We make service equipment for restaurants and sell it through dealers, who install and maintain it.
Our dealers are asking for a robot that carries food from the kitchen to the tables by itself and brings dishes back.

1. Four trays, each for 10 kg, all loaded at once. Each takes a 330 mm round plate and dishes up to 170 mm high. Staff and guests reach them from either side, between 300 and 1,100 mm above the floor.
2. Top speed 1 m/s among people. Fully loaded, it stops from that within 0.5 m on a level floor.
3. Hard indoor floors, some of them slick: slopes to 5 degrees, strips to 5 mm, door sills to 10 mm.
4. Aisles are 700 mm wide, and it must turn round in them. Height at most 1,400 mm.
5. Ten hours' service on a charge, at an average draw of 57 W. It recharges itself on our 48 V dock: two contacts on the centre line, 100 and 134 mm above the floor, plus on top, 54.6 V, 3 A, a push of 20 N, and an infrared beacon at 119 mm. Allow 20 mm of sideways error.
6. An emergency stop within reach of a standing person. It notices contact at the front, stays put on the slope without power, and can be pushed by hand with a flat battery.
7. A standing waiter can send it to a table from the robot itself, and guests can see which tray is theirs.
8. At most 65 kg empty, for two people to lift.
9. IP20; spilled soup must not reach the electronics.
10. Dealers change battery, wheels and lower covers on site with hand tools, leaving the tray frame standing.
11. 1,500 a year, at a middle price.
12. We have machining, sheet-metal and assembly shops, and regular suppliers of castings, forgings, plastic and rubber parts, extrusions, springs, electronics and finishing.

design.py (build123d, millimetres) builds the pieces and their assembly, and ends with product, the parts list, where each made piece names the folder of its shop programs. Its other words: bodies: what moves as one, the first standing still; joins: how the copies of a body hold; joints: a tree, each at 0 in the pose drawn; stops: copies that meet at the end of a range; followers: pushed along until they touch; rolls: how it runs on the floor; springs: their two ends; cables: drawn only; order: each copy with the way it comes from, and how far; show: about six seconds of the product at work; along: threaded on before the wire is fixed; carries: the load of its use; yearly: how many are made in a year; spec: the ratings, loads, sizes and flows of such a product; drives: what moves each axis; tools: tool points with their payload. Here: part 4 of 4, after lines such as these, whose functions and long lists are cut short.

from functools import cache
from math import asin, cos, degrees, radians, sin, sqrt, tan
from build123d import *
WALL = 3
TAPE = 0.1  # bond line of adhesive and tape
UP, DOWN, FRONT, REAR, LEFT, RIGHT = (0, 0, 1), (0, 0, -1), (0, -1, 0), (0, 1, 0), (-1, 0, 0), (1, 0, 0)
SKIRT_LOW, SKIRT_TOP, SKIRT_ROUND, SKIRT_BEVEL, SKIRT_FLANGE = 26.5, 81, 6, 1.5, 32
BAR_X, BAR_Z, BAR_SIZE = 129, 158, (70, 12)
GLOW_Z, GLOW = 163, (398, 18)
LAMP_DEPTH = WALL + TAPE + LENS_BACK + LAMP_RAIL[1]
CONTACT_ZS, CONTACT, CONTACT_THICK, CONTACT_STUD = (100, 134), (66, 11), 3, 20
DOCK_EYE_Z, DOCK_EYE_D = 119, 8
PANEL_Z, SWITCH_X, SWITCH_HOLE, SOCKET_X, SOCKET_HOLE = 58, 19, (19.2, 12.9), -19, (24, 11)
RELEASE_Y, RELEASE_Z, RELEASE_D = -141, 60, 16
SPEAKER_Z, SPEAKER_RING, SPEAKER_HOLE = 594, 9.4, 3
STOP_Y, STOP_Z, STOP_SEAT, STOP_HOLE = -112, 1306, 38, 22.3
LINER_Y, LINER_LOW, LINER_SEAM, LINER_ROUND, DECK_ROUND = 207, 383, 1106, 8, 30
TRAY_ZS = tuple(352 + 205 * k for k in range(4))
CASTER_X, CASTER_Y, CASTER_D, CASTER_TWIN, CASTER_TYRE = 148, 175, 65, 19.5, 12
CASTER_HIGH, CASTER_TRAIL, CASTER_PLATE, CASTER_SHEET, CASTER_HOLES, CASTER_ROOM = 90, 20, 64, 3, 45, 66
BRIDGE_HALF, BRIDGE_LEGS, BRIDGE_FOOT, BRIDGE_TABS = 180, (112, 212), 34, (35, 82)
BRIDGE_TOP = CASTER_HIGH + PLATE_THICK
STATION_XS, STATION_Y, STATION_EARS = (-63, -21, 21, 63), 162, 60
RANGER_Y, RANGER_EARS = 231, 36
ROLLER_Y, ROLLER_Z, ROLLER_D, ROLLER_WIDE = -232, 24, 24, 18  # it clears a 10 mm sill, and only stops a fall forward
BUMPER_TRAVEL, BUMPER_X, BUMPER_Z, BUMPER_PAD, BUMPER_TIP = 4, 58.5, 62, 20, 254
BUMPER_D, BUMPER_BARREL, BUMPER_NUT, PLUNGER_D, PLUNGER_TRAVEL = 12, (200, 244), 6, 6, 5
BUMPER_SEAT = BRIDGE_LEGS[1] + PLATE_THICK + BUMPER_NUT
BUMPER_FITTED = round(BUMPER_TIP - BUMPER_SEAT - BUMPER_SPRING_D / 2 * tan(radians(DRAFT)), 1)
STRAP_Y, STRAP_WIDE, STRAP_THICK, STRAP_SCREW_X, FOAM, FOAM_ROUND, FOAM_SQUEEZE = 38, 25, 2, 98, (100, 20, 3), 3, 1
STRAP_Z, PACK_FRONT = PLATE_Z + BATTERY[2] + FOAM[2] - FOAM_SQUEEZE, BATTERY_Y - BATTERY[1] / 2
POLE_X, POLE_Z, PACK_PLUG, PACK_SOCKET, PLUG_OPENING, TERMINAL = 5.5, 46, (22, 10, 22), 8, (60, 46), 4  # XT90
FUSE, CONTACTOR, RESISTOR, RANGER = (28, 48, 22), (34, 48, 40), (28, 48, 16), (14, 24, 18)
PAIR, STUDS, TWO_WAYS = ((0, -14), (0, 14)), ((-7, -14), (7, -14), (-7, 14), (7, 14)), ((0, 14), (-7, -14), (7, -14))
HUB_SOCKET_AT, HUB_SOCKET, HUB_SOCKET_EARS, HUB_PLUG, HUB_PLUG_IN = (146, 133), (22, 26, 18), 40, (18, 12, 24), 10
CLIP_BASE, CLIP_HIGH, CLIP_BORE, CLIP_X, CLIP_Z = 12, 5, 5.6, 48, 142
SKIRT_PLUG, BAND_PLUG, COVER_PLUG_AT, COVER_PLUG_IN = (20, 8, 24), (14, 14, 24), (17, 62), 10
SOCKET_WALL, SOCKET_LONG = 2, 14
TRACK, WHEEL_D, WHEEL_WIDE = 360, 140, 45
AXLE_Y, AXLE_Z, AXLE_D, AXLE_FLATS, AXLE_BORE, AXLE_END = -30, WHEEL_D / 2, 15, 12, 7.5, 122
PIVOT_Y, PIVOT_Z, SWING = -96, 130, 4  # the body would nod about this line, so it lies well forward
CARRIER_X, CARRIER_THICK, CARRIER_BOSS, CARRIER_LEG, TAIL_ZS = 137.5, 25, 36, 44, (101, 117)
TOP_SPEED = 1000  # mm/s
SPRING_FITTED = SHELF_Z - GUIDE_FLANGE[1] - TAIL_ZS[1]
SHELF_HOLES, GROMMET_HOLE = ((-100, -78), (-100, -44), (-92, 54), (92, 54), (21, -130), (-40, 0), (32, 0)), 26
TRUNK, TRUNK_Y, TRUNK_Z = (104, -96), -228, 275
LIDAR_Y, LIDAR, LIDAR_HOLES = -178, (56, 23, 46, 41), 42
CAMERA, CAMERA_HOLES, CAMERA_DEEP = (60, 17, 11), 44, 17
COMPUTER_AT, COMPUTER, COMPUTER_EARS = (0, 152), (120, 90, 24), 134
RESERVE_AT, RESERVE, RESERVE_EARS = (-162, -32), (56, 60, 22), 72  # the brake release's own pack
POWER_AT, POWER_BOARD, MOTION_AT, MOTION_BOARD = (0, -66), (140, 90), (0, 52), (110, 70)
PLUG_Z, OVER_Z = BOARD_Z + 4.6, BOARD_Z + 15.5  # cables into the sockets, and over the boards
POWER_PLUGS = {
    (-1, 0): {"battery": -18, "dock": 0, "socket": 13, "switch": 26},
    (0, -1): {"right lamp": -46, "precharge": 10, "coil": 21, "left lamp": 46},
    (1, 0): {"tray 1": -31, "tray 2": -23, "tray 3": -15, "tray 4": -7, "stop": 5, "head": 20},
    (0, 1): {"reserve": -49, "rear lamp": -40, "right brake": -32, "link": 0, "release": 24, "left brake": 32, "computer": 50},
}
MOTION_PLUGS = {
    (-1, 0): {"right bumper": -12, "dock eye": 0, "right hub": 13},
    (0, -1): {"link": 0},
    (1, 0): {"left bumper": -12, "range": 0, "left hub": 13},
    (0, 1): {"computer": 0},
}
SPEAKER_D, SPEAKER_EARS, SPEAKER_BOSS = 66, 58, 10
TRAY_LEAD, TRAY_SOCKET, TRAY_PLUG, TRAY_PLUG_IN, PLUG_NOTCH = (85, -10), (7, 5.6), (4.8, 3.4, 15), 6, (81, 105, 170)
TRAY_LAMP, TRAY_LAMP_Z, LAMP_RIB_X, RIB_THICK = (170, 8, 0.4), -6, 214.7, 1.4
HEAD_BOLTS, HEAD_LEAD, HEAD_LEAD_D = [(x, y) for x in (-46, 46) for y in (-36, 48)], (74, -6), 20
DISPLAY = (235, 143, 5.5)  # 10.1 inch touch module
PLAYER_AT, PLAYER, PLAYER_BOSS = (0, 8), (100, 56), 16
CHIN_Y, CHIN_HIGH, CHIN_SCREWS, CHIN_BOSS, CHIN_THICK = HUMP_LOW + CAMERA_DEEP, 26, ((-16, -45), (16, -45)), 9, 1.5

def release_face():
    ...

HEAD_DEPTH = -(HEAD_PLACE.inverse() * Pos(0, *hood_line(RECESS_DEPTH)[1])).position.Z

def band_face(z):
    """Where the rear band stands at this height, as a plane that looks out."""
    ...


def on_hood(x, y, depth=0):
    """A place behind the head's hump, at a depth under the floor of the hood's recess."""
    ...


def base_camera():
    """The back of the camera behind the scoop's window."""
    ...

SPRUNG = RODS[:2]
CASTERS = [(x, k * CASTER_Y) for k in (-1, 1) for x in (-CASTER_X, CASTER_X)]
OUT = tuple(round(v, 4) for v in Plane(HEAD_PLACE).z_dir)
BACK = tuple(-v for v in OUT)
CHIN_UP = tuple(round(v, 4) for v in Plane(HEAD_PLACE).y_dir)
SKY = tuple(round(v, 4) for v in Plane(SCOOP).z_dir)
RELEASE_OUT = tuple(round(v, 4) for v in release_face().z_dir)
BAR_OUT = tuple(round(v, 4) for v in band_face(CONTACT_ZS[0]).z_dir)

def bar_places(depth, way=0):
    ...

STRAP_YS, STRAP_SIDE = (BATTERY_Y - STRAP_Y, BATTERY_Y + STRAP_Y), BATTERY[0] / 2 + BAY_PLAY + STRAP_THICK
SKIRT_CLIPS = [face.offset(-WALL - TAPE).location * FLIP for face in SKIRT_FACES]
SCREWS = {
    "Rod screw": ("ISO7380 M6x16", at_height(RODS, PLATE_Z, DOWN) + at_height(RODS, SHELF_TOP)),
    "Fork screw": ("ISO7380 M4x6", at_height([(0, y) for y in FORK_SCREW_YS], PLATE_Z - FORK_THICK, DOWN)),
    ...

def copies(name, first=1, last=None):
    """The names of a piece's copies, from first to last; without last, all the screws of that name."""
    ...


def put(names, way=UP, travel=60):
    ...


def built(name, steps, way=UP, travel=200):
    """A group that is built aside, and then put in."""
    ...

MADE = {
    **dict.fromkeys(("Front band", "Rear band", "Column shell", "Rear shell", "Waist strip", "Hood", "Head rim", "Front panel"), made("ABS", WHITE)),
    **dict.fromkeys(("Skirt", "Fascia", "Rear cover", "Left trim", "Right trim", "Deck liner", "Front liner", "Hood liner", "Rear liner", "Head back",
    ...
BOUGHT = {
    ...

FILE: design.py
    "Bar nut": {"bought": "ISO4032 M3"},
    "Board standoff": {"bought": "STANDOFF M3x8"},
    "Table standoff": {"bought": "STANDOFF M3x14"},
    "Head insert": {"bought": "INSERT M5x8"},
    **{name: {"bought": size, **({"finish": "blackened steel"} if name in ("Tray screw", "Liner screw", "Bezel screw", "Plate screw", "Lid screw") else {})}
        for name, (size, _) in SCREWS.items()},
}

SIDE_NAMES = ("left", "right")  # in all names, as the robot drives: its left is +x
CASTER_NAMES = ("front right", "front left", "rear right", "rear left")
bodies, joints, stops, followers, springs, drives, order = {"chassis": ["Bottom plate-1"]}, [], [], [], [], [], []
# "glue" is also double-sided tape, and "press" also a clinched nut, a heat-set insert or a plug in its socket
joins = [
    *[[name, "Equipment plate-1", "press"] for name in copies("Board standoff", 1, 8) + copies("Table standoff", 1, 4)],
    *[[name, "Equipment plate-1", "snap"] for name in copies("Grommet", 1, 7)],
    ["Grommet-8", "Upper deck-1", "snap"],
    ["Fascia grommet-1", "Rear cover-1", "snap"],
    *[[f"Bar stud-{k + 1}", f"Charging bar-{k // 2 + 1}", "press"] for k in range(4)],
    *[[name, "Head back-1", "press"] for name in copies("Head insert", 1, 4)],
    *[[f"Pivot bush-{k + 1}", f"Wheel carrier-{k // 2 + 1}", "press"] for k in range(4)],
    *[[f"Stop washer-{k + 1}", f"Guide rod-{k % 2 + 1}", "press"] for k in range(4)],
    *[[name, "Pivot shaft-1", "clamp"] for name in copies("Shaft support", 1, 2)],
    *[[name, "Skirt-1", "snap"] for name in ("Power switch-1", "Charging socket-1")],
    *[[name, "Caster bridge-1", "press"] for name in copies("Caster nut", 1, 8)],
    *[[f"Tray standoff-{k + 1}", f"Cross plate-{k // 3 + 1}", "press"] for k in range(24)],
    ["Battery plug-1", "Battery-1", "press"],
    *[[f"{unit} plug-{k + 1}", f"{unit} socket-{k + 1}", "press"] for unit, count in (("Hub", 2), ("Tray", 4), ("Skirt", 1), ("Band", 1)) for k in range(count)],
    *[[name, "Caster bridge-1", "snap"] for name in ("Skirt socket-1", "Band socket-1")],
    *[[name, "Pivot shaft-1", "snap"] for name in copies("Circlip", 1, 2)],
    *[[name, "Front liner-1", "snap"] for name in copies("Tray socket", 1, 4)],
    *[[f"Cable clip-{k + 1}", f"Battery strap-{k // 4 + 1}", "glue"] for k in range(8)],
    *[[name, "Skirt-1", "glue"] for name in copies("Cable clip", 9, 12)],
    ["Deck gasket-1", "Deck lid-1", "glue"],
    *[[f"Battery pad-{k}", f"Battery strap-{k}", "glue"] for k in (1, 2)],
    *[[name, "Rear band-1", "glue"] for name in ("Light band-1", "Dock sensor-1", "Left trim-1", "Right trim-1")],
    *[[name, "Front band-1", "glue"] for name in ("Left trim-1", "Right trim-1")],
    *[[name, "Fascia-1", "glue"] for name in ("Left light bar-1", "Right light bar-1", "Camera window-1")],
    ["Low window-1", "Front band-1", "glue"],
    ["Rear lamp-1", "Light band-1", "glue"],
    ["Front lamp-1", "Right light bar-1", "glue"],
    ["Front lamp-2", "Left light bar-1", "glue"],
    ["Front panel-1", "Column shell-1", "glue"],
    ["Chin window-1", "Head back-1", "glue"],
    ["Display-1", "Bezel-1", "glue"],
    *[[f"Tray {name}-{k + 1}", f"Tray-{k // 2 + 1}", "glue"] for name in ("lens", "lamp") for k in range(8)],
]

# The springs only centre the bogies. The rear casters stay down to 3.6 m/s2 empty, 2.3 loaded, and 1.7 with all the load 50 mm forward.
# The controller brakes at 1.4 as its inertial unit reads it, the slope included; up to a grip of 0.8 the tyres slide before a centred load nods.
# The brakes give 200 N, against 80 N on 5 degrees: alone they stop the loaded robot there from 1 m/s in 0.4 m, or in 0.55 m at a grip of 0.6.
# The controller limits the hubs' 300 rpm to TOP_SPEED.
for k, (side, x) in enumerate(zip(SIDE_NAMES, (1, -1))):
    n, pair, caster = k + 1, (2 * k + 1, 2 * k + 2), 2 - k
    carrier, wheel, bogie = f"{side} carrier", f"{side} wheel", f"{side} suspension"
    bodies[carrier] = [f"Wheel carrier-{n}", f"Axle cap-{n}", f"Hub stator-{n}", f"Caster seat-{n}", f"Caster plate-{caster}",
        *copies("Caster screw", 4 * caster - 3, 4 * caster), *[c for name in ("Pivot bush", "Cap screw", "Seat screw", "Hub inner race") for c in copies(name, *pair)]]
    bodies[wheel] = [f"Hub rotor-{n}", f"Hub tyre-{n}", *copies("Hub outer race", *pair)]
    joints += [
        {"name": bogie, "type": "hinge", "on": "chassis", "moves": carrier, "at": [x * CARRIER_X, PIVOT_Y, PIVOT_Z], "axis": RIGHT, "range": [-SWING, SWING]},
        {"name": wheel, "type": "hinge", "on": carrier, "moves": wheel, "at": [x * TRACK / 2, AXLE_Y, AXLE_Z], "axis": RIGHT},
    ]
    for i, way, z in ((n, -1, TAIL_ZS[0]), (n + 2, 1, TAIL_ZS[1])):
        stops.append({"joint": bogie, "at": way * SWING, "between": [f"Wheel carrier-{n}", f"Stop washer-{i}"]})
        springs.append({"copy": f"Spring-{i}", "from": [carrier, [*SPRUNG[k], z]], "to": ["chassis", [*SPRUNG[k], z + way * SPRING_FITTED]]})
    drives.append({"joint": wheel, "by": [f"Hub stator-{n}", f"Hub rotor-{n}"], "rated": 8.5, "peak": 25.5,
        "speed": round(degrees(TOP_SPEED / AXLE_Z)), "brake": True})
for n, (name, (x, y), on) in enumerate(zip(CASTER_NAMES, CASTERS, ("right carrier", "left carrier", "chassis", "chassis")), 1):
    bodies[f"{name} fork"], bodies[f"{name} caster"] = [f"Caster fork-{n}"], [f"Caster wheels-{n}"]
    joints += [
        {"name": f"{name} swivel", "type": "hinge", "on": on, "moves": f"{name} fork", "at": [x, y, CASTER_HIGH - 13], "axis": UP},
        {"name": f"{name} caster", "type": "hinge", "on": f"{name} fork", "moves": f"{name} caster", "at": [x, y + CASTER_TRAIL, CASTER_D / 2], "axis": RIGHT},
    ]
# A push of 13 N and the switches' own springs, anywhere on the nose or its corners, opens both switches.
bodies["skirt"] = ["Skirt-1", "Power switch-1", "Charging socket-1", "Release button-1", "Release nut-1", *copies("Cable clip", 9, 12)]
joints.append({"name": "bumper", "type": "slide", "on": "chassis", "moves": "skirt", "at": [0, 0, SKIRT_LOW], "axis": REAR, "range": [0, BUMPER_TRAVEL]})
stops += [{"joint": "bumper", "at": at, "between": ["Skirt-1", "Skirt screw-1"]} for at in (0, BUMPER_TRAVEL)]
for n, (side, x) in enumerate(zip(SIDE_NAMES[::-1], (-BUMPER_X, BUMPER_X)), 1):
    plunger = f"{side} plunger"
    bodies[plunger] = [f"Bumper plunger-{n}"]
    joints.append({"name": plunger, "type": "slide", "on": "chassis", "moves": plunger, "at": [x, -BUMPER_BARREL[1], BUMPER_Z], "axis": REAR,
        "range": [0, PLUNGER_TRAVEL]})
    stops += [{"joint": plunger, "at": at, "between": [f"Bumper plunger-{n}", f"Bumper switch-{n}"]} for at in (0, PLUNGER_TRAVEL)]
    followers.append({"joint": plunger, "between": [f"Bumper plunger-{n}", "Skirt-1"], "toward": -1})
    springs.append({"copy": f"Bumper spring-{n}", "from": ["chassis", [x, -BUMPER_SEAT, BUMPER_Z]], "to": ["skirt", [x, -BUMPER_SEAT - BUMPER_FITTED, BUMPER_Z]]})
bodies["nose roller"] = ["Nose roller-1"]
joints.append({"name": "nose roller", "type": "hinge", "on": "chassis", "moves": "nose roller", "at": [0, ROLLER_Y, ROLLER_Z], "axis": RIGHT})

# Order of assembly. The studs on the bridges are wired before the equipment plate covers them; all that comes later plugs in.
# Casters, hubs, pack, fascia, skirt and bands go on from outside, and come off again with the upper body in place.
# Skirt and rear band are wired on the bench, each to its one plug, which is reached from below and pulled before the cover comes off.
order += [put("Bottom plate-1"), put("Roller fork-1", DOWN), put(copies("Fork screw"), DOWN)]
order += built("roller", [put("Nose roller-1"), put("Roller sleeve-1", RIGHT)], DOWN, 60) + [put("Roller pin-1", RIGHT), put("Roller nut-1", LEFT)]
for n in (1, 2):
    clips = [put(f"Cable clip-{4 * n - 3 + k}", way, 20) for k, way in enumerate((RIGHT, UP, LEFT, UP))]
    order += built(f"strap {n}", [put(f"Battery strap-{n}"), put(f"Battery pad-{n}", DOWN, 130), *clips])
order += [put(copies("Strap screw"))]
steps = [put("Front bridge-1"), put(copies("Body post", 1, 2)), put(copies("Post screw", 1, 2), DOWN)]
for n in (1, 2):
    steps += built(f"bumper {n}", [put([f"Bumper switch-{n}", f"Bumper plunger-{n}"]), put(f"Bumper nut-{n}", FRONT)], FRONT, 60)
steps += [put(copies("Bumper nut", 3, 4), REAR, 30), put(["Main fuse-1", "Contactor-1", "Hub fuses-1", "Bus bar-1", "Range sensor-1"]), put(copies("Unit screw", 1, 10))]
order += built("front bridge", steps)
order += built("rear bridge", [put("Caster bridge-1"), put(copies("Caster nut", 1, 8)), put(copies("Body post", 3, 4)), put(copies("Post screw", 3, 4), DOWN),
    put(copies("Braking resistor", 1, 2) + copies("Hub socket", 1, 2)), put(copies("Unit screw", 11, 18)), put(["Skirt socket-1", "Band socket-1"], REAR, 30)])
order += [put(copies("Bridge screw")), put(copies("Shaft support", 1, 2))]
for n, outward, inward in ((1, RIGHT, LEFT), (2, LEFT, RIGHT)):
    order += [put(copies("Support screw", 2 * n - 1, 2 * n), outward, 30), put(copies("Support nut", 2 * n - 1, 2 * n), inward, 20)]
order += [put("Pivot shaft-1", RIGHT, 320), put("Circlip-1", RIGHT, 40), put("Circlip-2", LEFT, 40)]
order += [put(copies("Spring guide", 1, 2)), put(copies("Spring", 1, 2)), put(copies("Stop washer", 1, 2))]
for n, outward in ((1, RIGHT), (2, LEFT)):
    steps = [put(f"Wheel carrier-{n}"), put(f"Pivot bush-{2 * n - 1}", RIGHT, 20), put(f"Pivot bush-{2 * n}", LEFT, 20), put(f"Caster seat-{n}", DOWN),
        put(copies("Seat screw", 2 * n - 1, 2 * n), DOWN)]
    order += built(f"bogie {n}", steps, outward, 100) + [put(f"Pivot washer-{n}", outward, 20), put(f"Pivot screw-{n}", outward, 30)]
order += [put(copies("Guide rod", 1, 4), UP, 160), put(copies("Rod screw", 1, 4), DOWN)]
order += [put(copies("Stop washer", 3, 4), UP, 80), put(copies("Spring", 3, 4), UP, 80), put(copies("Spring guide", 3, 4), UP, 80)]
order += built("equipment", [
    put("Equipment plate-1"), put(copies("Board standoff", 1, 8) + copies("Table standoff", 1, 4), DOWN), put(copies("Grommet", 1, 7)),
    put(["Power board-1", "Motion board-1", "Navigation computer-1", "Reserve pack-1", *copies("Fascia spacer", 1, 4)]),
    put(copies("Board screw") + copies("Unit screw", 19, 22)),
])
order += [put(copies("Rod screw", 5, 8))]
order += [put([f"Caster plate-{n}", f"Caster fork-{n}", f"Caster wheels-{n}"], DOWN, 100) for n in range(1, 5)]
for way, first in ((-1, 0), (1, 2)):  # these pass round the wheels; a fitter swivels the caster aside
    order.append({"put": [f"Caster screw-{4 * n + first + k}" for n in range(4) for k in (1, 2)], "path": [[0, 0, -13], [12 * way, 0, 0], [0, 0, -100]]})
for n, x in ((1, 1), (2, -1)):
    pair = (2 * n - 1, 2 * n)
    hub = [f"Hub stator-{n}", f"Hub rotor-{n}", f"Hub tyre-{n}", *copies("Hub inner race", *pair), *copies("Hub outer race", *pair)]
    order += [put(hub, DOWN, 150), put(f"Axle cap-{n}", DOWN), put(copies("Cap screw", *pair), DOWN)]
    order += [{"put": [f"Hub plug-{n}"], "path": [[0, -HUB_PLUG_IN - 4, 0], [100 * x, 0, 0]]}]
order += built("sensor table", [put("Lidar table-1"), put("Lidar-1"), put(copies("Sensor screw", 1, 4), DOWN), put("Depth camera-1", SKY),
    put(copies("Sensor screw", 5, 6), [-v for v in SKY], 20)])
order += [put(copies("Table screw"))] + built("rear cover", [put("Rear cover-1"), put("Fascia grommet-1")], UP, 100)
order += built("fascia", [put("Fascia-1"), put(["Left light bar-1", "Right light bar-1"], REAR, 20), {"put": ["Camera window-1"], "path": [[0, 12, 0], [0, 0, -60]]},
    put(copies("Front lamp", 1, 2), REAR, 20)], FRONT, 300)
order += [put(copies("Cover screw", 1, 10))]
steps = [put("Upper deck-1"), put("Grommet-8"), put(copies("Beam", 1, 4)), put(copies("Beam screw"), DOWN)]
steps += [put(copies("Slot nut", 1, 31), UP, 870), *[{"put": [f"Keel-{n}"], "path": [[0, 0, 40], [k * 200, 0, 0]]} for n, k in ((1, 1), (2, -1))]]
steps += [put(copies("Tie block", 1, 3), RIGHT), put(copies("Keel screw", 1, 4) + copies("Tie screw"), RIGHT), put(copies("Keel screw", 5, 8), LEFT)]
order += built("upper frame", steps) + [put(copies("Post screw", 5, 8))]
order += [put("Waist strip-1", RIGHT), put(copies("Shell screw", 17, 18), LEFT), put("Waist strip-2", LEFT), put(copies("Shell screw", 19, 20), RIGHT)]
order += [put("Deck liner-1", UP, 900), put(copies("Cover screw", 11, 14))]
for n in range(1, 9):
    inward, outward = (REAR, FRONT) if n < 5 else (FRONT, REAR)
    order += [{"group": f"cross plate {n}", "steps": [put(f"Cross plate-{n}"), put(copies("Tray standoff", 3 * n - 2, 3 * n), outward, 20)]},
        {"put": [f"@cross plate {n}"], "path": [[0, 0, 40], [60 * v for v in inward]]}]
order += [put(copies("Frame screw", 1, 8), REAR), put(copies("Frame screw", 9, 16), FRONT)]
order += built("column", [put("Column shell-1"), put("Front panel-1", FRONT), put("Speaker-1", REAR), put(copies("Speaker screw"), REAR)], FRONT)
order += [put(copies("Shell screw", 1, 8), REAR), put("Rear shell-1", REAR, 200), put(copies("Shell screw", 9, 16), FRONT)]
order += [put("Head bracket-1", REAR), put(copies("Frame screw", 17, 20), REAR)]
order += built("hood", [put("Hood-1"), put("Stop button-1"), put("Stop nut-1", DOWN, 30)], UP, 260)
order += built("head", [
    put("Head back-1"), put(copies("Head insert", 1, 4), BACK, 20), {"put": ["Chin window-1"], "path": [[8 * v for v in CHIN_UP], [60 * v for v in OUT]]},
    *built("head camera", [put("Camera bracket-1"), put("Depth camera-2", [-v for v in CHIN_UP]), put(copies("Sensor screw", 7, 8), CHIN_UP, 20)], OUT, 80),
    put("Screen computer-1", OUT), put(copies("Player screw"), OUT), put("Head rim-1", OUT),
    *built("screen", [put("Bezel-1"), put("Display-1", BACK)], OUT, 80), put(copies("Bezel screw"), BACK, 20),
], OUT, 80)
order += [put(copies("Head screw"), BACK, 150)] + built("front liner", [put("Front liner-1"), put(copies("Tray socket", 1, 4), REAR, 20)], REAR, 60)
order += [put("Hood liner-1", REAR, 160), put(copies("Liner screw"), REAR), put("Rear liner-1", FRONT)]
order += [{"put": ["Base lid-1"], "path": [[0, 0, 4], [0, 450, 0]]}, put(copies("Lid screw", 1, 4), UP, 120)]
order += built("deck lid", [put("Deck lid-1"), put("Deck gasket-1", DOWN, 20)], UP, 60) + [put(copies("Lid screw", 5, 12))]
for n in range(1, 5):
    a, b = 2 * n - 1, 2 * n
    steps = [put(f"Tray-{n}"), put(copies("Tray lens", a, b), DOWN, 30), put(copies("Tray lamp", a, b), DOWN, 30), put(f"Tray plate-{n}", DOWN),
        put(copies("Plate screw", 4 * n - 3, 4 * n), DOWN)]
    order += [{"group": f"tray {n}", "steps": steps}, {"put": [f"@tray {n}"], "path": [[0, 0, 40], [480, 0, 0]]}]
    order += [put(copies("Tray screw", 6 * n - 5, 6 * n - 3), REAR, 40), put(copies("Tray screw", 6 * n - 2, 6 * n), FRONT, 40)]
    order += [{"put": [f"Tray plug-{n}"], "path": [[0, TRAY_PLUG_IN + 10, 0], [0, 0, -12], [0, 80, 0], [200, 0, 0]]}]
order += [put("Battery-1", DOWN, 140), put("Battery lid-1", DOWN), put(copies("Bay screw"), DOWN)]
order += [{"put": ["Battery plug-1"], "path": [[0, -PACK_SOCKET - 6, 0], [0, 0, -60]]}]
steps = [put("Rear band-1"), put("Light band-1", FRONT), put("Rear lamp-1", FRONT), put("Dock sensor-1", REAR)]
for n in (1, 2):
    steps += built(f"charging bar {n}", [put(f"Charging bar-{n}"), put(copies("Bar stud", 2 * n - 1, 2 * n), BAR_OUT, 20)], BAR_OUT, 30)
order += built("rear band", steps + [put(copies("Bar nut", k, k + 3), [-v for v in BAR_OUT], 20) for k in (1, 5)], REAR, 400)
order += [{"group": "front band", "steps": [put("Front band-1"), put("Low window-1", REAR, 20)]},
    {"put": ["@front band"], "path": [[0, -10, -12], [0, -4, 0], [0, 0, -52], [0, -300, 0]]}, put(copies("Band screw"), DOWN, 180)]
order += [put("Left trim-1", RIGHT), put("Right trim-1", LEFT)]  # taped across the seam; their noses are peeled before a band comes off
steps = [put("Skirt-1"), put(["Power switch-1", "Charging socket-1"], REAR), put("Release button-1", RELEASE_OUT, 30), put("Release nut-1", [-v for v in RELEASE_OUT], 30)]
steps += [put(copies("Cable clip", 9, 11), RIGHT, 20), put("Cable clip-12", FRONT, 20)]
order += [put(copies("Bumper spring", 1, 2), FRONT)] + built("skirt", steps, DOWN, 120) + [put(copies("Skirt screw", 1, 8), DOWN)]
order += [{"put": [f"{name} plug-1"], "path": [[0, COVER_PLUG_IN + 10, 0], [0, 0, -60]]} for name in ("Band", "Skirt")]

def lead(d, finish, *corners, start="chassis", held=0):
    """A cable from a body, which holds so many of its runs, to the chassis; at each corner is a bend of 4.5 d, or as wide as the runs allow."""
    corners = [Vector(c) for c in corners]
    corners = [b for a, b, c in zip([None] + corners, corners, corners[1:] + [None]) if a is None or c is None or (b - a).get_angle(c - b) > 0.5]
    runs = [b - a for a, b in zip(corners, corners[1:])]
    need = [0] + [d * max(2.5, 4.5 * tan(radians(u.get_angle(v)) / 2)) for u, v in zip(runs, runs[1:])] + [0]
    share = [1] + [min(1, run.length / (a + b or 1)) for run, a, b in zip(runs, need, need[1:])] + [1]
    take = [t * min(a, b) for t, a, b in zip(need, share, share[1:])]
    through = []
    for k, run in enumerate(runs):
        way = run.normalized()
        ends = [corners[k] + way * take[k], corners[k + 1] - way * take[k + 1]]
        if run.length - take[k] - take[k + 1] <= 1:
            ends = ends[1:] if k == len(runs) - 1 else ends[:1]
        through += [[start if k < held else "chassis", [round(v, 2) for v in p], [round(v, 4) for v in way]] for p in ends]
    through[0][0] = start
    return {"d": d, "finish": finish, "through": through}


def twin(*corners, **ends):
    """A red and a black wire, side by side."""
    return [lead(WIRE, finish, *[Vector(c) + Vector(k, k, k) * WIRE / 2 for c in corners], **ends) for finish, k in ((RED, 1), (DARK, -1))]


def hub_leads(side, k, hole, brake_hole, plus, minus):
    """A hub's own cable, in a slack bow to its plug, and the wires from its socket; plus and minus: their last corners."""
    (x, y), top, lane = HUB_SOCKET_AT, BRIDGE_TOP + HUB_SOCKET[2], k * (STRAP_SIDE + CLIP_HIGH)
    z, back = top - HUB_SOCKET[2] / 2, y - HUB_SOCKET[0] / 2 + HUB_PLUG_IN - HUB_PLUG[2]
    up = lambda dx, dy, high: [(k * (x + dx), y + dy, level) for level in (top, high)]
    brake = plug("power", f"{side} brake")[1]
    return [
        lead(HYBRID, DARK, (k * AXLE_END, AXLE_Y, AXLE_Z), (k * (AXLE_END - 25), AXLE_Y, AXLE_Z), (k * (AXLE_END - 25), back - 25, z), (k * x, back - 25, z),
            (k * x, back, z), start=f"{side} carrier"),
        *[lead(THIN, finish, *up(-8, dy, CLIP_Z + dz), (lane, 75, CLIP_Z + dz), (lane, -60, CLIP_Z + dz), *ends)
            for finish, dy, dz, ends in ((RED, -3, 1.3, plus), (DARK, -7, -1.3, minus))],
        lead(THIN, PALE, *up(-8, 7, 128), *terminal(k * FUSE_X, NEAR, RESISTOR, 128)),
        lead(THIN, PALE, *up(-2, 7, 133), *terminal(k * FUSE_X, FAR_END, RESISTOR, 133)),
        lead(THIN, DARK, *up(0, -5, 168), *riser(hole, (0, 7), 168), *plug("motion", f"{side} hub")),
        *twin(*up(7, -5, 153), (k * 100, 70, 153), (k * 100, 10, 153), (k * 70, 0, 170), *riser(brake_hole, (brake[0] - SHELF_HOLES[brake_hole][0], 0), 170), brake),
    ]


def slack(side, u, x):
    """From x, a bow under the rear bridge to the skirt's plug (side -1) or the band's, at u across it."""
    end, z, back = side * (COVER_PLUG_AT[0] + u), COVER_PLUG_AT[1], BRIDGE_LEGS[0] - COVER_PLUG_IN + SKIRT_PLUG[2]
    rise = 12 * (side > 0)
    return [(x, 198 + u, z + rise), (end + 40 * side, 198 + u, z + rise), (end + 40 * side, 154 - u, z), (end, 154 - u, z), (end, back, z)]


def from_socket(side, u, y, top, x=None):
    """From the back of the skirt's socket (side -1) or the band's, at u across it, and up behind the pack at y."""
    start, z = side * (COVER_PLUG_AT[0] + u), COVER_PLUG_AT[1]
    return [(start, BRIDGE_LEGS[0] - SOCKET_LONG, z), (start, y, z), (x or start, y, top)]


def plug(board, name, out=12, along=0):
    """The two last corners of a cable that ends in a board's socket."""
    at, size, plugs = {"power": (POWER_AT, POWER_BOARD, POWER_PLUGS), "motion": (MOTION_AT, MOTION_BOARD, MOTION_PLUGS)}[board]
    (i, j), place = next((way, row[name] + along) for way, row in plugs.items() if name in row)
    return [(at[0] + i * (size[0] / 2 + k) + abs(j) * place, at[1] + j * (size[1] / 2 + k) + abs(i) * place, PLUG_Z)
        for k in (out, -12 if board == "power" and name in DEEP_PLUGS else -5)]


def riser(hole, offset, low):
    """Up through a grommet of the equipment plate, from a lane below it."""
    return [(SHELF_HOLES[hole][0] + offset[0], SHELF_HOLES[hole][1] + offset[1], z) for z in (low, PLUG_Z)]


def terminal(x, y, unit, high):
    """The two last corners of a cable that comes down on a unit on either bridge."""
    return [(x, y, high), (x, y, BRIDGE_TOP + unit[2] + TERMINAL)]


def trunk(u, v, top, low=PLUG_Z):
    """Up through the lidar gap, forward under the deck liner and up the column, at (u, v) in the bundle."""
    x = TRUNK[0] + u
    return [(x, TRUNK[1] + v, low), (x, TRUNK[1] + v, TRUNK_Z + v), (x, TRUNK_Y + v, TRUNK_Z + v), (x, TRUNK_Y + v, top)]


def in_head(*places):
    """Corners as (across, up the screen, height over the floor of the hood's recess)."""
    return [on_hood(x, y, -z).position for x, y, z in places]


def round_the_tray(z, i, j):
    """From an end of a tray to the near end of a lamp, outside the ribs."""
    return [(i * x, j * y, z + TRAY_LEAD[1] + rise) for x, y, rise in ((160, 180, 0), (209, 128, 0), (217.5, 104, 2), (217.5, TRAY_LAMP[0] / 2 - 2, 4))]


# Supply rails
#   Pack        48 V 17.5 Ah lithium with protection, 40 A; XT90 and 6 mm2 to the main fuse block and the minus bus bar
#   Drives      48 V, 11 A rated and 33 A peak: the 40 A main fuse, contactor, a 20 A fuse and 1.5 mm2 to each hub
#   Logic       48 V, 1 A: the 7.5 A fuse of the main block, 1.5 mm2, XT30, the power board's 3 A fuse, power switch on a Micro-Fit 3.0 plug
#   Precharge   48 V from the logic rail, through 50 ohms and a switch on the power board to the hub fuses; it keeps drivers and encoders alive
#   12 V        the power board's converter, 5 A; a 2 A fuse each to head and computer, 1.5 A to the brakes, 0.5 A each to coil and reserve pack,
#               0.35 A to each lamp outlet
#   Reserve     12.8 V 0.6 Ah with its own charger and protection; it feeds only the brake release, 1 A for half an hour
#   5 V         the power board's converter, 1 A: motion board, range sensor, dock sensor
#   USB 5 V     the navigation computer feeds lidar and base camera, the screen computer the head camera
#   Charge      54.6 V, 3 A from the dock bars or the socket, through a diode each and a 5 A fuse; the motion board measures both inlets,
#               and the charger's plug grounds the socket's pilot pin, which keeps precharge, contactor and brakes off
# Motors, sensors and switches
#   Hubs        driver, encoder and brake inside; one cable leaves by the axle's bore and ends in a keyed plug on the rear bridge:
#               plus, minus, two resistor leads, two brake leads, CAN high and low, ground and stop. There is no fan.
#   Stop button stop category 1: the second contact tells both hubs and the motion board to brake at once; the first starts
#               a timer on the power board, which one second later drops precharge, contactor and brakes whatever the software does
#   Contactor   its coil is switched by that timer and by the motion board, in series, with a diode across it
#   Brakes      springs apply them; an output of their own, in series with the timer, lifts them. A start goes: precharge, the drivers answer,
#               contactor, the hubs hold, brakes. The robot parks on them with its drivers alive.
#   Release     for pushing by hand: the button stays in, lifts the brakes from the reserve pack even if all else is dead, and shuts the drives off
#   Bumpers, range sensor, dock sensor: a cable each to the motion board, which talks to the navigation computer
#   Lamps       a switch each on the power board; a tray's two lamps share a pair of wires and a plug
#   Skirt       one plug for power switch (2 ways), charging socket (3) and release button (2)
#   Rear band   one plug for charging bars (2 ways), dock sensor (3) and lamp (2)
#   Head        12 V and Ethernet in the trunk; the screen computer drives display, camera and speaker
# Ring lugs, and the plugs in the boards' sockets, are not drawn
WIRE, THIN, SLIM, STOUT, HEAVY, HYBRID = 1.5, 2.4, 3, 3.6, 5, 7
DEEP_PLUGS = ("battery", "dock", "socket", "precharge", "head", "computer")
RED, DARK, PALE = "red rubber", "black rubber", "grey rubber"
NEAR, FAR_END = STATION_Y + PAIR[0][1], STATION_Y + PAIR[1][1]
MINUS_X, PLUS_X, COIL_X, FUSE_X = STATION_XS
STUD, POLE_Y, COMPUTER_Y = STUDS[1][0], PACK_FRONT + PACK_SOCKET, COMPUTER_AT[1] - COMPUTER[1] / 2
LOW_BAR, HIGH_BAR = (place.position for place in bar_places(CONTACT_THICK - 12.6)[::2])
EYE, SIDE = band_face(DOCK_EYE_Z).origin.Y - 12, (base_camera() * Pos(-CAMERA[0] / 2, 0, CAMERA[2] / 2)).position
PLAYER_Z, PLAYER_X = WALL + PLAYER_BOSS + 7, PLAYER[0] / 2 - 12
CLIP_LANE, LAMP_Y = STRAP_Z + STRAP_THICK + CLIP_HIGH, band_face(GLOW_Z).origin.Y - LAMP_DEPTH - 1
RISE_Y, CLIP_EYES = PIVOT_Y - 18, [(clip * Pos(0, 0, CLIP_HIGH)).position for clip in SKIRT_CLIPS]
cables = [
    # Pack and drive rail
    *[lead(HEAVY, finish, (k * POLE_X, POLE_Y, POLE_Z), (k * POLE_X, RISE_Y, POLE_Z), (k * POLE_X, RISE_Y, 140), (x - 12 * k, RISE_Y, 140),
        *terminal(x, -NEAR, FUSE, 140)) for finish, k, x in ((RED, 1, FUSE_X), (DARK, -1, MINUS_X + STUD))],
    lead(HEAVY, RED, *terminal(FUSE_X - STUD, -FAR_END, FUSE, 160)[::-1], *terminal(COIL_X, -FAR_END, CONTACTOR, 160)),
    lead(HEAVY, RED, *terminal(COIL_X, -NEAR, CONTACTOR, 160)[::-1], *terminal(PLUS_X, -NEAR, FUSE, 160)),
    # Hubs; each has a fuse of its own, behind the block's inlet stud
    *hub_leads("left", 1, 3, 6, [(60, -112, 152), (-4, -112, 152), (-4, -152, 150), *terminal(PLUS_X + STUD, -FAR_END, FUSE, 150)],
        [(56, -106, 147), (-42, -106, 147), (-42, -150, 147), *terminal(MINUS_X + STUD, -FAR_END, FUSE, 147)]),
    *hub_leads("right", -1, 2, 5, [(-62, -112, 152), (-36, -125, 152), (-36, -152, 152), *terminal(PLUS_X - STUD, -FAR_END, FUSE, 152)],
        [(-78, -88, 146), *terminal(MINUS_X - STUD, -NEAR, FUSE, 146)]),
    # The power board's supply, precharge, coil and reserve pack
    lead(THIN, RED, *terminal(FUSE_X + STUD, -FAR_END, FUSE, 170)[::-1], (40, -196, 170), (-82, -196, 170), (-82, -112, 170), *riser(0, (0, -7), 170),
        *plug("power", "battery", 9, -2.5)),
    lead(THIN, DARK, *terminal(MINUS_X - STUD, -FAR_END, FUSE, 165)[::-1], (-76, -105, 165), *riser(0, (0, -2.5), 165), *plug("power", "battery", 9, 2.5)),
    *[lead(THIN, finish, *terminal(x + STUD, -FAR_END - THIN, FUSE, z)[::-1], *riser(4, offset, z), *plug("power", "precharge", 8, along))
        for finish, x, z, offset, along in ((RED, PLUS_X, 167, (-4, -1), 2), (DARK, MINUS_X, 171, (-6, -6), -2))],
    *twin((COIL_X, -STATION_Y + CONTACTOR[1] / 2, 112), *riser(4, (0, 4), 112), plug("power", "coil")[1]),
    lead(SLIM, DARK, (RESERVE_AT[0] + RESERVE[1] / 2, plug("power", "reserve")[0][1], PLUG_Z), *plug("power", "reserve")),
    # The skirt's own leads to its plug, and from that socket to the power board: switch, charging socket, release button
    lead(STOUT, DARK, (SWITCH_X, 237, PANEL_Z), *slack(-1, -6, SWITCH_X), start="skirt"),
    lead(STOUT, DARK, (SOCKET_X, 240, PANEL_Z), *slack(-1, 0, SOCKET_X), start="skirt"),
    *twin(*[release_face().offset(-k).origin for k in (20, 27)], (-208, -124, RELEASE_Z), (-226, -104, RELEASE_Z), *CLIP_EYES[:3], (-216, 195, RELEASE_Z),
        (-190, 229, RELEASE_Z), (-152, 243, RELEASE_Z), CLIP_EYES[3], (-90, 248, RELEASE_Z), (-28, 234, RELEASE_Z), *slack(-1, 6, -28), start="skirt", held=11),
    lead(STOUT, DARK, *from_socket(-1, -6, 81, CLIP_LANE, CLIP_X), (CLIP_X, -58, CLIP_LANE), (0, -58, 165), (-60, -58, 165), *riser(1, (0, 4), 165),
        *plug("power", "switch")),
    lead(STOUT, DARK, *from_socket(-1, 0, 81, CLIP_LANE, -CLIP_X), (-CLIP_X, -54, CLIP_LANE), *riser(1, (0, -4), CLIP_LANE), *plug("power", "socket", along=2)),
    *twin(*from_socket(-1, 6, 88, 166), *riser(6, (-8, -3), 166), plug("power", "release")[1]),
    # The rear band's own leads to its plug, and from that socket to the boards: dock sensor, both charging bars, lamp
    *[lead(d, finish, at, (x, 224, at.Z), (x, 224, 76), *slack(1, u, x))
        for d, finish, at, x, u in ((SLIM, PALE, Vector(0, EYE, DOCK_EYE_Z), 0, -5), (THIN, DARK, LOW_BAR, 20, -1.5), (THIN, RED, HIGH_BAR, 26, 1.5))],
    *twin((31, LAMP_Y, GLOW_Z), (31, 224, GLOW_Z), (31, 224, 76), *slack(1, 5, 31)),
    lead(SLIM, PALE, *from_socket(1, -5, 88, 177), (-30, SHELF_HOLES[2][1], 177), *riser(2, (0, 0), 177), *plug("motion", "dock eye", 8)),
    *[lead(THIN, finish, *from_socket(1, u, 88, z), (COVER_PLUG_AT[0] + u, y, z), *riser(0, (0, y - SHELF_HOLES[0][1]), z), *plug("power", "dock", along=along))
        for finish, u, y, z, along in ((RED, 1.5, -71, 170, 2), (DARK, -1.5, -76, 173, -2))],
    *twin(*from_socket(1, 5, 88, 160), *riser(5, (0, 5), 160), plug("power", "rear lamp")[1]),
    # Sensors and lamps at the front; the lamps' wires lie in a loop, so that the fascia draws off far enough to reach their plugs
    *[wire for side, k, hole in zip(SIDE_NAMES, (1, -1), (3, 2))
        for wire in twin((k * BUMPER_X, -BUMPER_BARREL[0] - 1, BUMPER_Z), (k * BUMPER_X, -186, BUMPER_Z), (k * 22, -186, BUMPER_Z), (k * 22, -230, BUMPER_Z),
        (k * 62, -230, 100), (k * 62, -230, 177), (k * 62, 10, 177), *riser(hole, (0, -6), 177), *plug("motion", f"{side} bumper"))],
    lead(SLIM, PALE, (0, RANGER[0] / 2 - RANGER_Y, 103), (0, -206, 103), (0, -206, 150), (0, -170, 177), (0, SHELF_HOLES[3][1], 177), *riser(3, (0, 0), 177),
        *plug("motion", "range", 8)),
    *[wire for side, k in zip(SIDE_NAMES, (1, -1)) for wire in twin((k * 105, -238, BAR_Z), (k * 105, -222, BAR_Z), (k * 105, -222, PLUG_Z),
        *[(k * x, y, PLUG_Z) for x, y in ((134, -190), (134, -150), (100, -150), (100, -190), (62, -190))], *plug("power", f"{side} lamp", 20))],
    # Between the boards and the navigation computer
    lead(2, PALE, *plug("power", "link", 6)[::-1], (0, -2, PLUG_Z + 5), *plug("motion", "link", 6)),
    lead(SLIM, PALE, plug("motion", "computer")[1], (0, COMPUTER_Y, PLUG_Z)),
    lead(SLIM, DARK, *plug("power", "computer")[::-1], (50, 16, OVER_Z), (50, COMPUTER_Y, OVER_Z)),
    lead(SLIM, DARK, (-14, LIDAR_Y + LIDAR[0] / 2, OVER_Z), (-14, COMPUTER_Y, OVER_Z)),
    lead(SLIM, DARK, SIDE, (-50, SIDE.Y, SIDE.Z), (-52, -195, OVER_Z), (-52, COMPUTER_Y, OVER_Z)),
    # Trunk: stop loop, 12 V and Ethernet to the head
    lead(STOUT, DARK, *plug("power", "stop", 16)[::-1], *trunk(-1.5, 6.5, 1150), *in_head((104, -40, -25), (100, 20, -22), (60, 62, -20)),
        (8, STOP_Y - 6, STOP_Z - 20)),
    lead(STOUT, DARK, *plug("power", "head", 24)[::-1], *trunk(3.5, 4.5, 1160),
        *in_head((HEAD_LEAD[0] + 3, HEAD_LEAD[1] + 4, -20), (HEAD_LEAD[0] + 3, HEAD_LEAD[1] + 4, PLAYER_Z), (PLAYER_X, HEAD_LEAD[1] + 8, PLAYER_Z))),
    lead(STOUT, "blue rubber", (COMPUTER[0] / 2, 172, 200), (118, 172, 200), (118, -50, 200), *trunk(6, -2, 1160, 200),
        *in_head((HEAD_LEAD[0] + 3, HEAD_LEAD[1] - 3, -15), (HEAD_LEAD[0] + 3, HEAD_LEAD[1] - 3, PLAYER_Z), (PLAYER_X, HEAD_LEAD[1] - 3, PLAYER_Z))),
    # Tray lamps
    *[wire for k, z in enumerate(TRAY_ZS) for wire in twin(*plug("power", f"tray {k + 1}", 10)[::-1], *trunk(-6 + (k == 0) * 2, 3.3 * k - 7, z - 45),
        *[(TRAY_LEAD[0], y, z + TRAY_LEAD[1]) for y in (TRUNK_Y - 2, -LINER_Y - 10)])],
    *[wire for z in TRAY_ZS for wire in twin(*[(TRAY_LEAD[0], y, z + TRAY_LEAD[1]) for y in (TRAY_PLUG[2] - TRAY_PLUG_IN - LINER_Y, -180)], *round_the_tray(z, 1, -1))],
    *[wire for z in TRAY_ZS for wire in twin(*round_the_tray(z, 1, 1)[::-1], *round_the_tray(z, -1, 1))],
    # In the head: speaker, camera and display
    *twin((0, TRUNK_Y, SPEAKER_Z + SPEAKER_D / 2 - 2), (0, TRUNK_Y, 1070), (0, -223, 1128), (HEAD_LEAD[0] - 5, -223, 1128), (HEAD_LEAD[0] - 5, -223, 1154),
        *in_head((HEAD_LEAD[0] - 5, HEAD_LEAD[1], -13), (HEAD_LEAD[0] - 5, HEAD_LEAD[1], PLAYER_Z), (PLAYER_X, HEAD_LEAD[1] + 2, PLAYER_Z))),
    lead(SLIM, DARK, *in_head((-CAMERA[0] / 2, CHIN_Y - CAMERA[2] / 2, CHIN_HIGH), (-64, CHIN_Y - CAMERA[2] / 2, CHIN_HIGH), (-64, PLAYER_AT[1], PLAYER_Z),
        (-PLAYER_X, PLAYER_AT[1], PLAYER_Z))),
    lead(0.6, PALE, *in_head((0, PLAYER_AT[1] + PLAYER[1] / 2 - 4, PLAYER_Z), (0, 52, PLAYER_Z), (0, 52, HEAD_DEPTH - WALL - TAPE - DISPLAY[2]))),
]

swivels = lambda angle: {f"{name} swivel": angle for name in CASTER_NAMES}
product = {
    "name": "Restaurant food delivery robot",
    "yearly": 1500,
    "pieces": {**{name: {"folder": name.lower().replace(" ", "_"), **piece} for name, piece in MADE.items()}, **BOUGHT},
    "bodies": bodies,
    "joins": joins,
    "joints": joints,
    "stops": stops,
    "followers": followers,
    "springs": springs,
    "drives": drives,
    "rolls": {"along": FRONT, "wheels": [[f"{side} wheel", f"Hub tyre-{n}"] for n, side in enumerate(SIDE_NAMES, 1)]
        + [[f"{name} caster", f"Caster wheels-{n}"] for n, name in enumerate(CASTER_NAMES, 1)]},
    "tools": [{"on": f"Tray-{n}", "at": [0, 0, z], "payload_kg": 10} for n, z in enumerate(TRAY_ZS, 1)],
    "carries": [{"on": [name], "newtons": 100} for name in copies("Tray", 1, 4)],
    "cables": cables,
    "order": order,
    "show": [
        {"light": True, "seconds": 0.5},
        {"move": {"roll": 600}, "seconds": 2},
        {"move": {"bumper": BUMPER_TRAVEL}, "seconds": 0.4},
        {"move": {"roll": 560, "bumper": 0, **swivels(180)}, "seconds": 1},
        {"move": {"roll": 0}, "seconds": 2},
    ],
    "spec": {"size": [None, None, 1337], "grams": 55000, "volts": 48, "watts": 57, "ip": 20, "run_hours": 10},
}
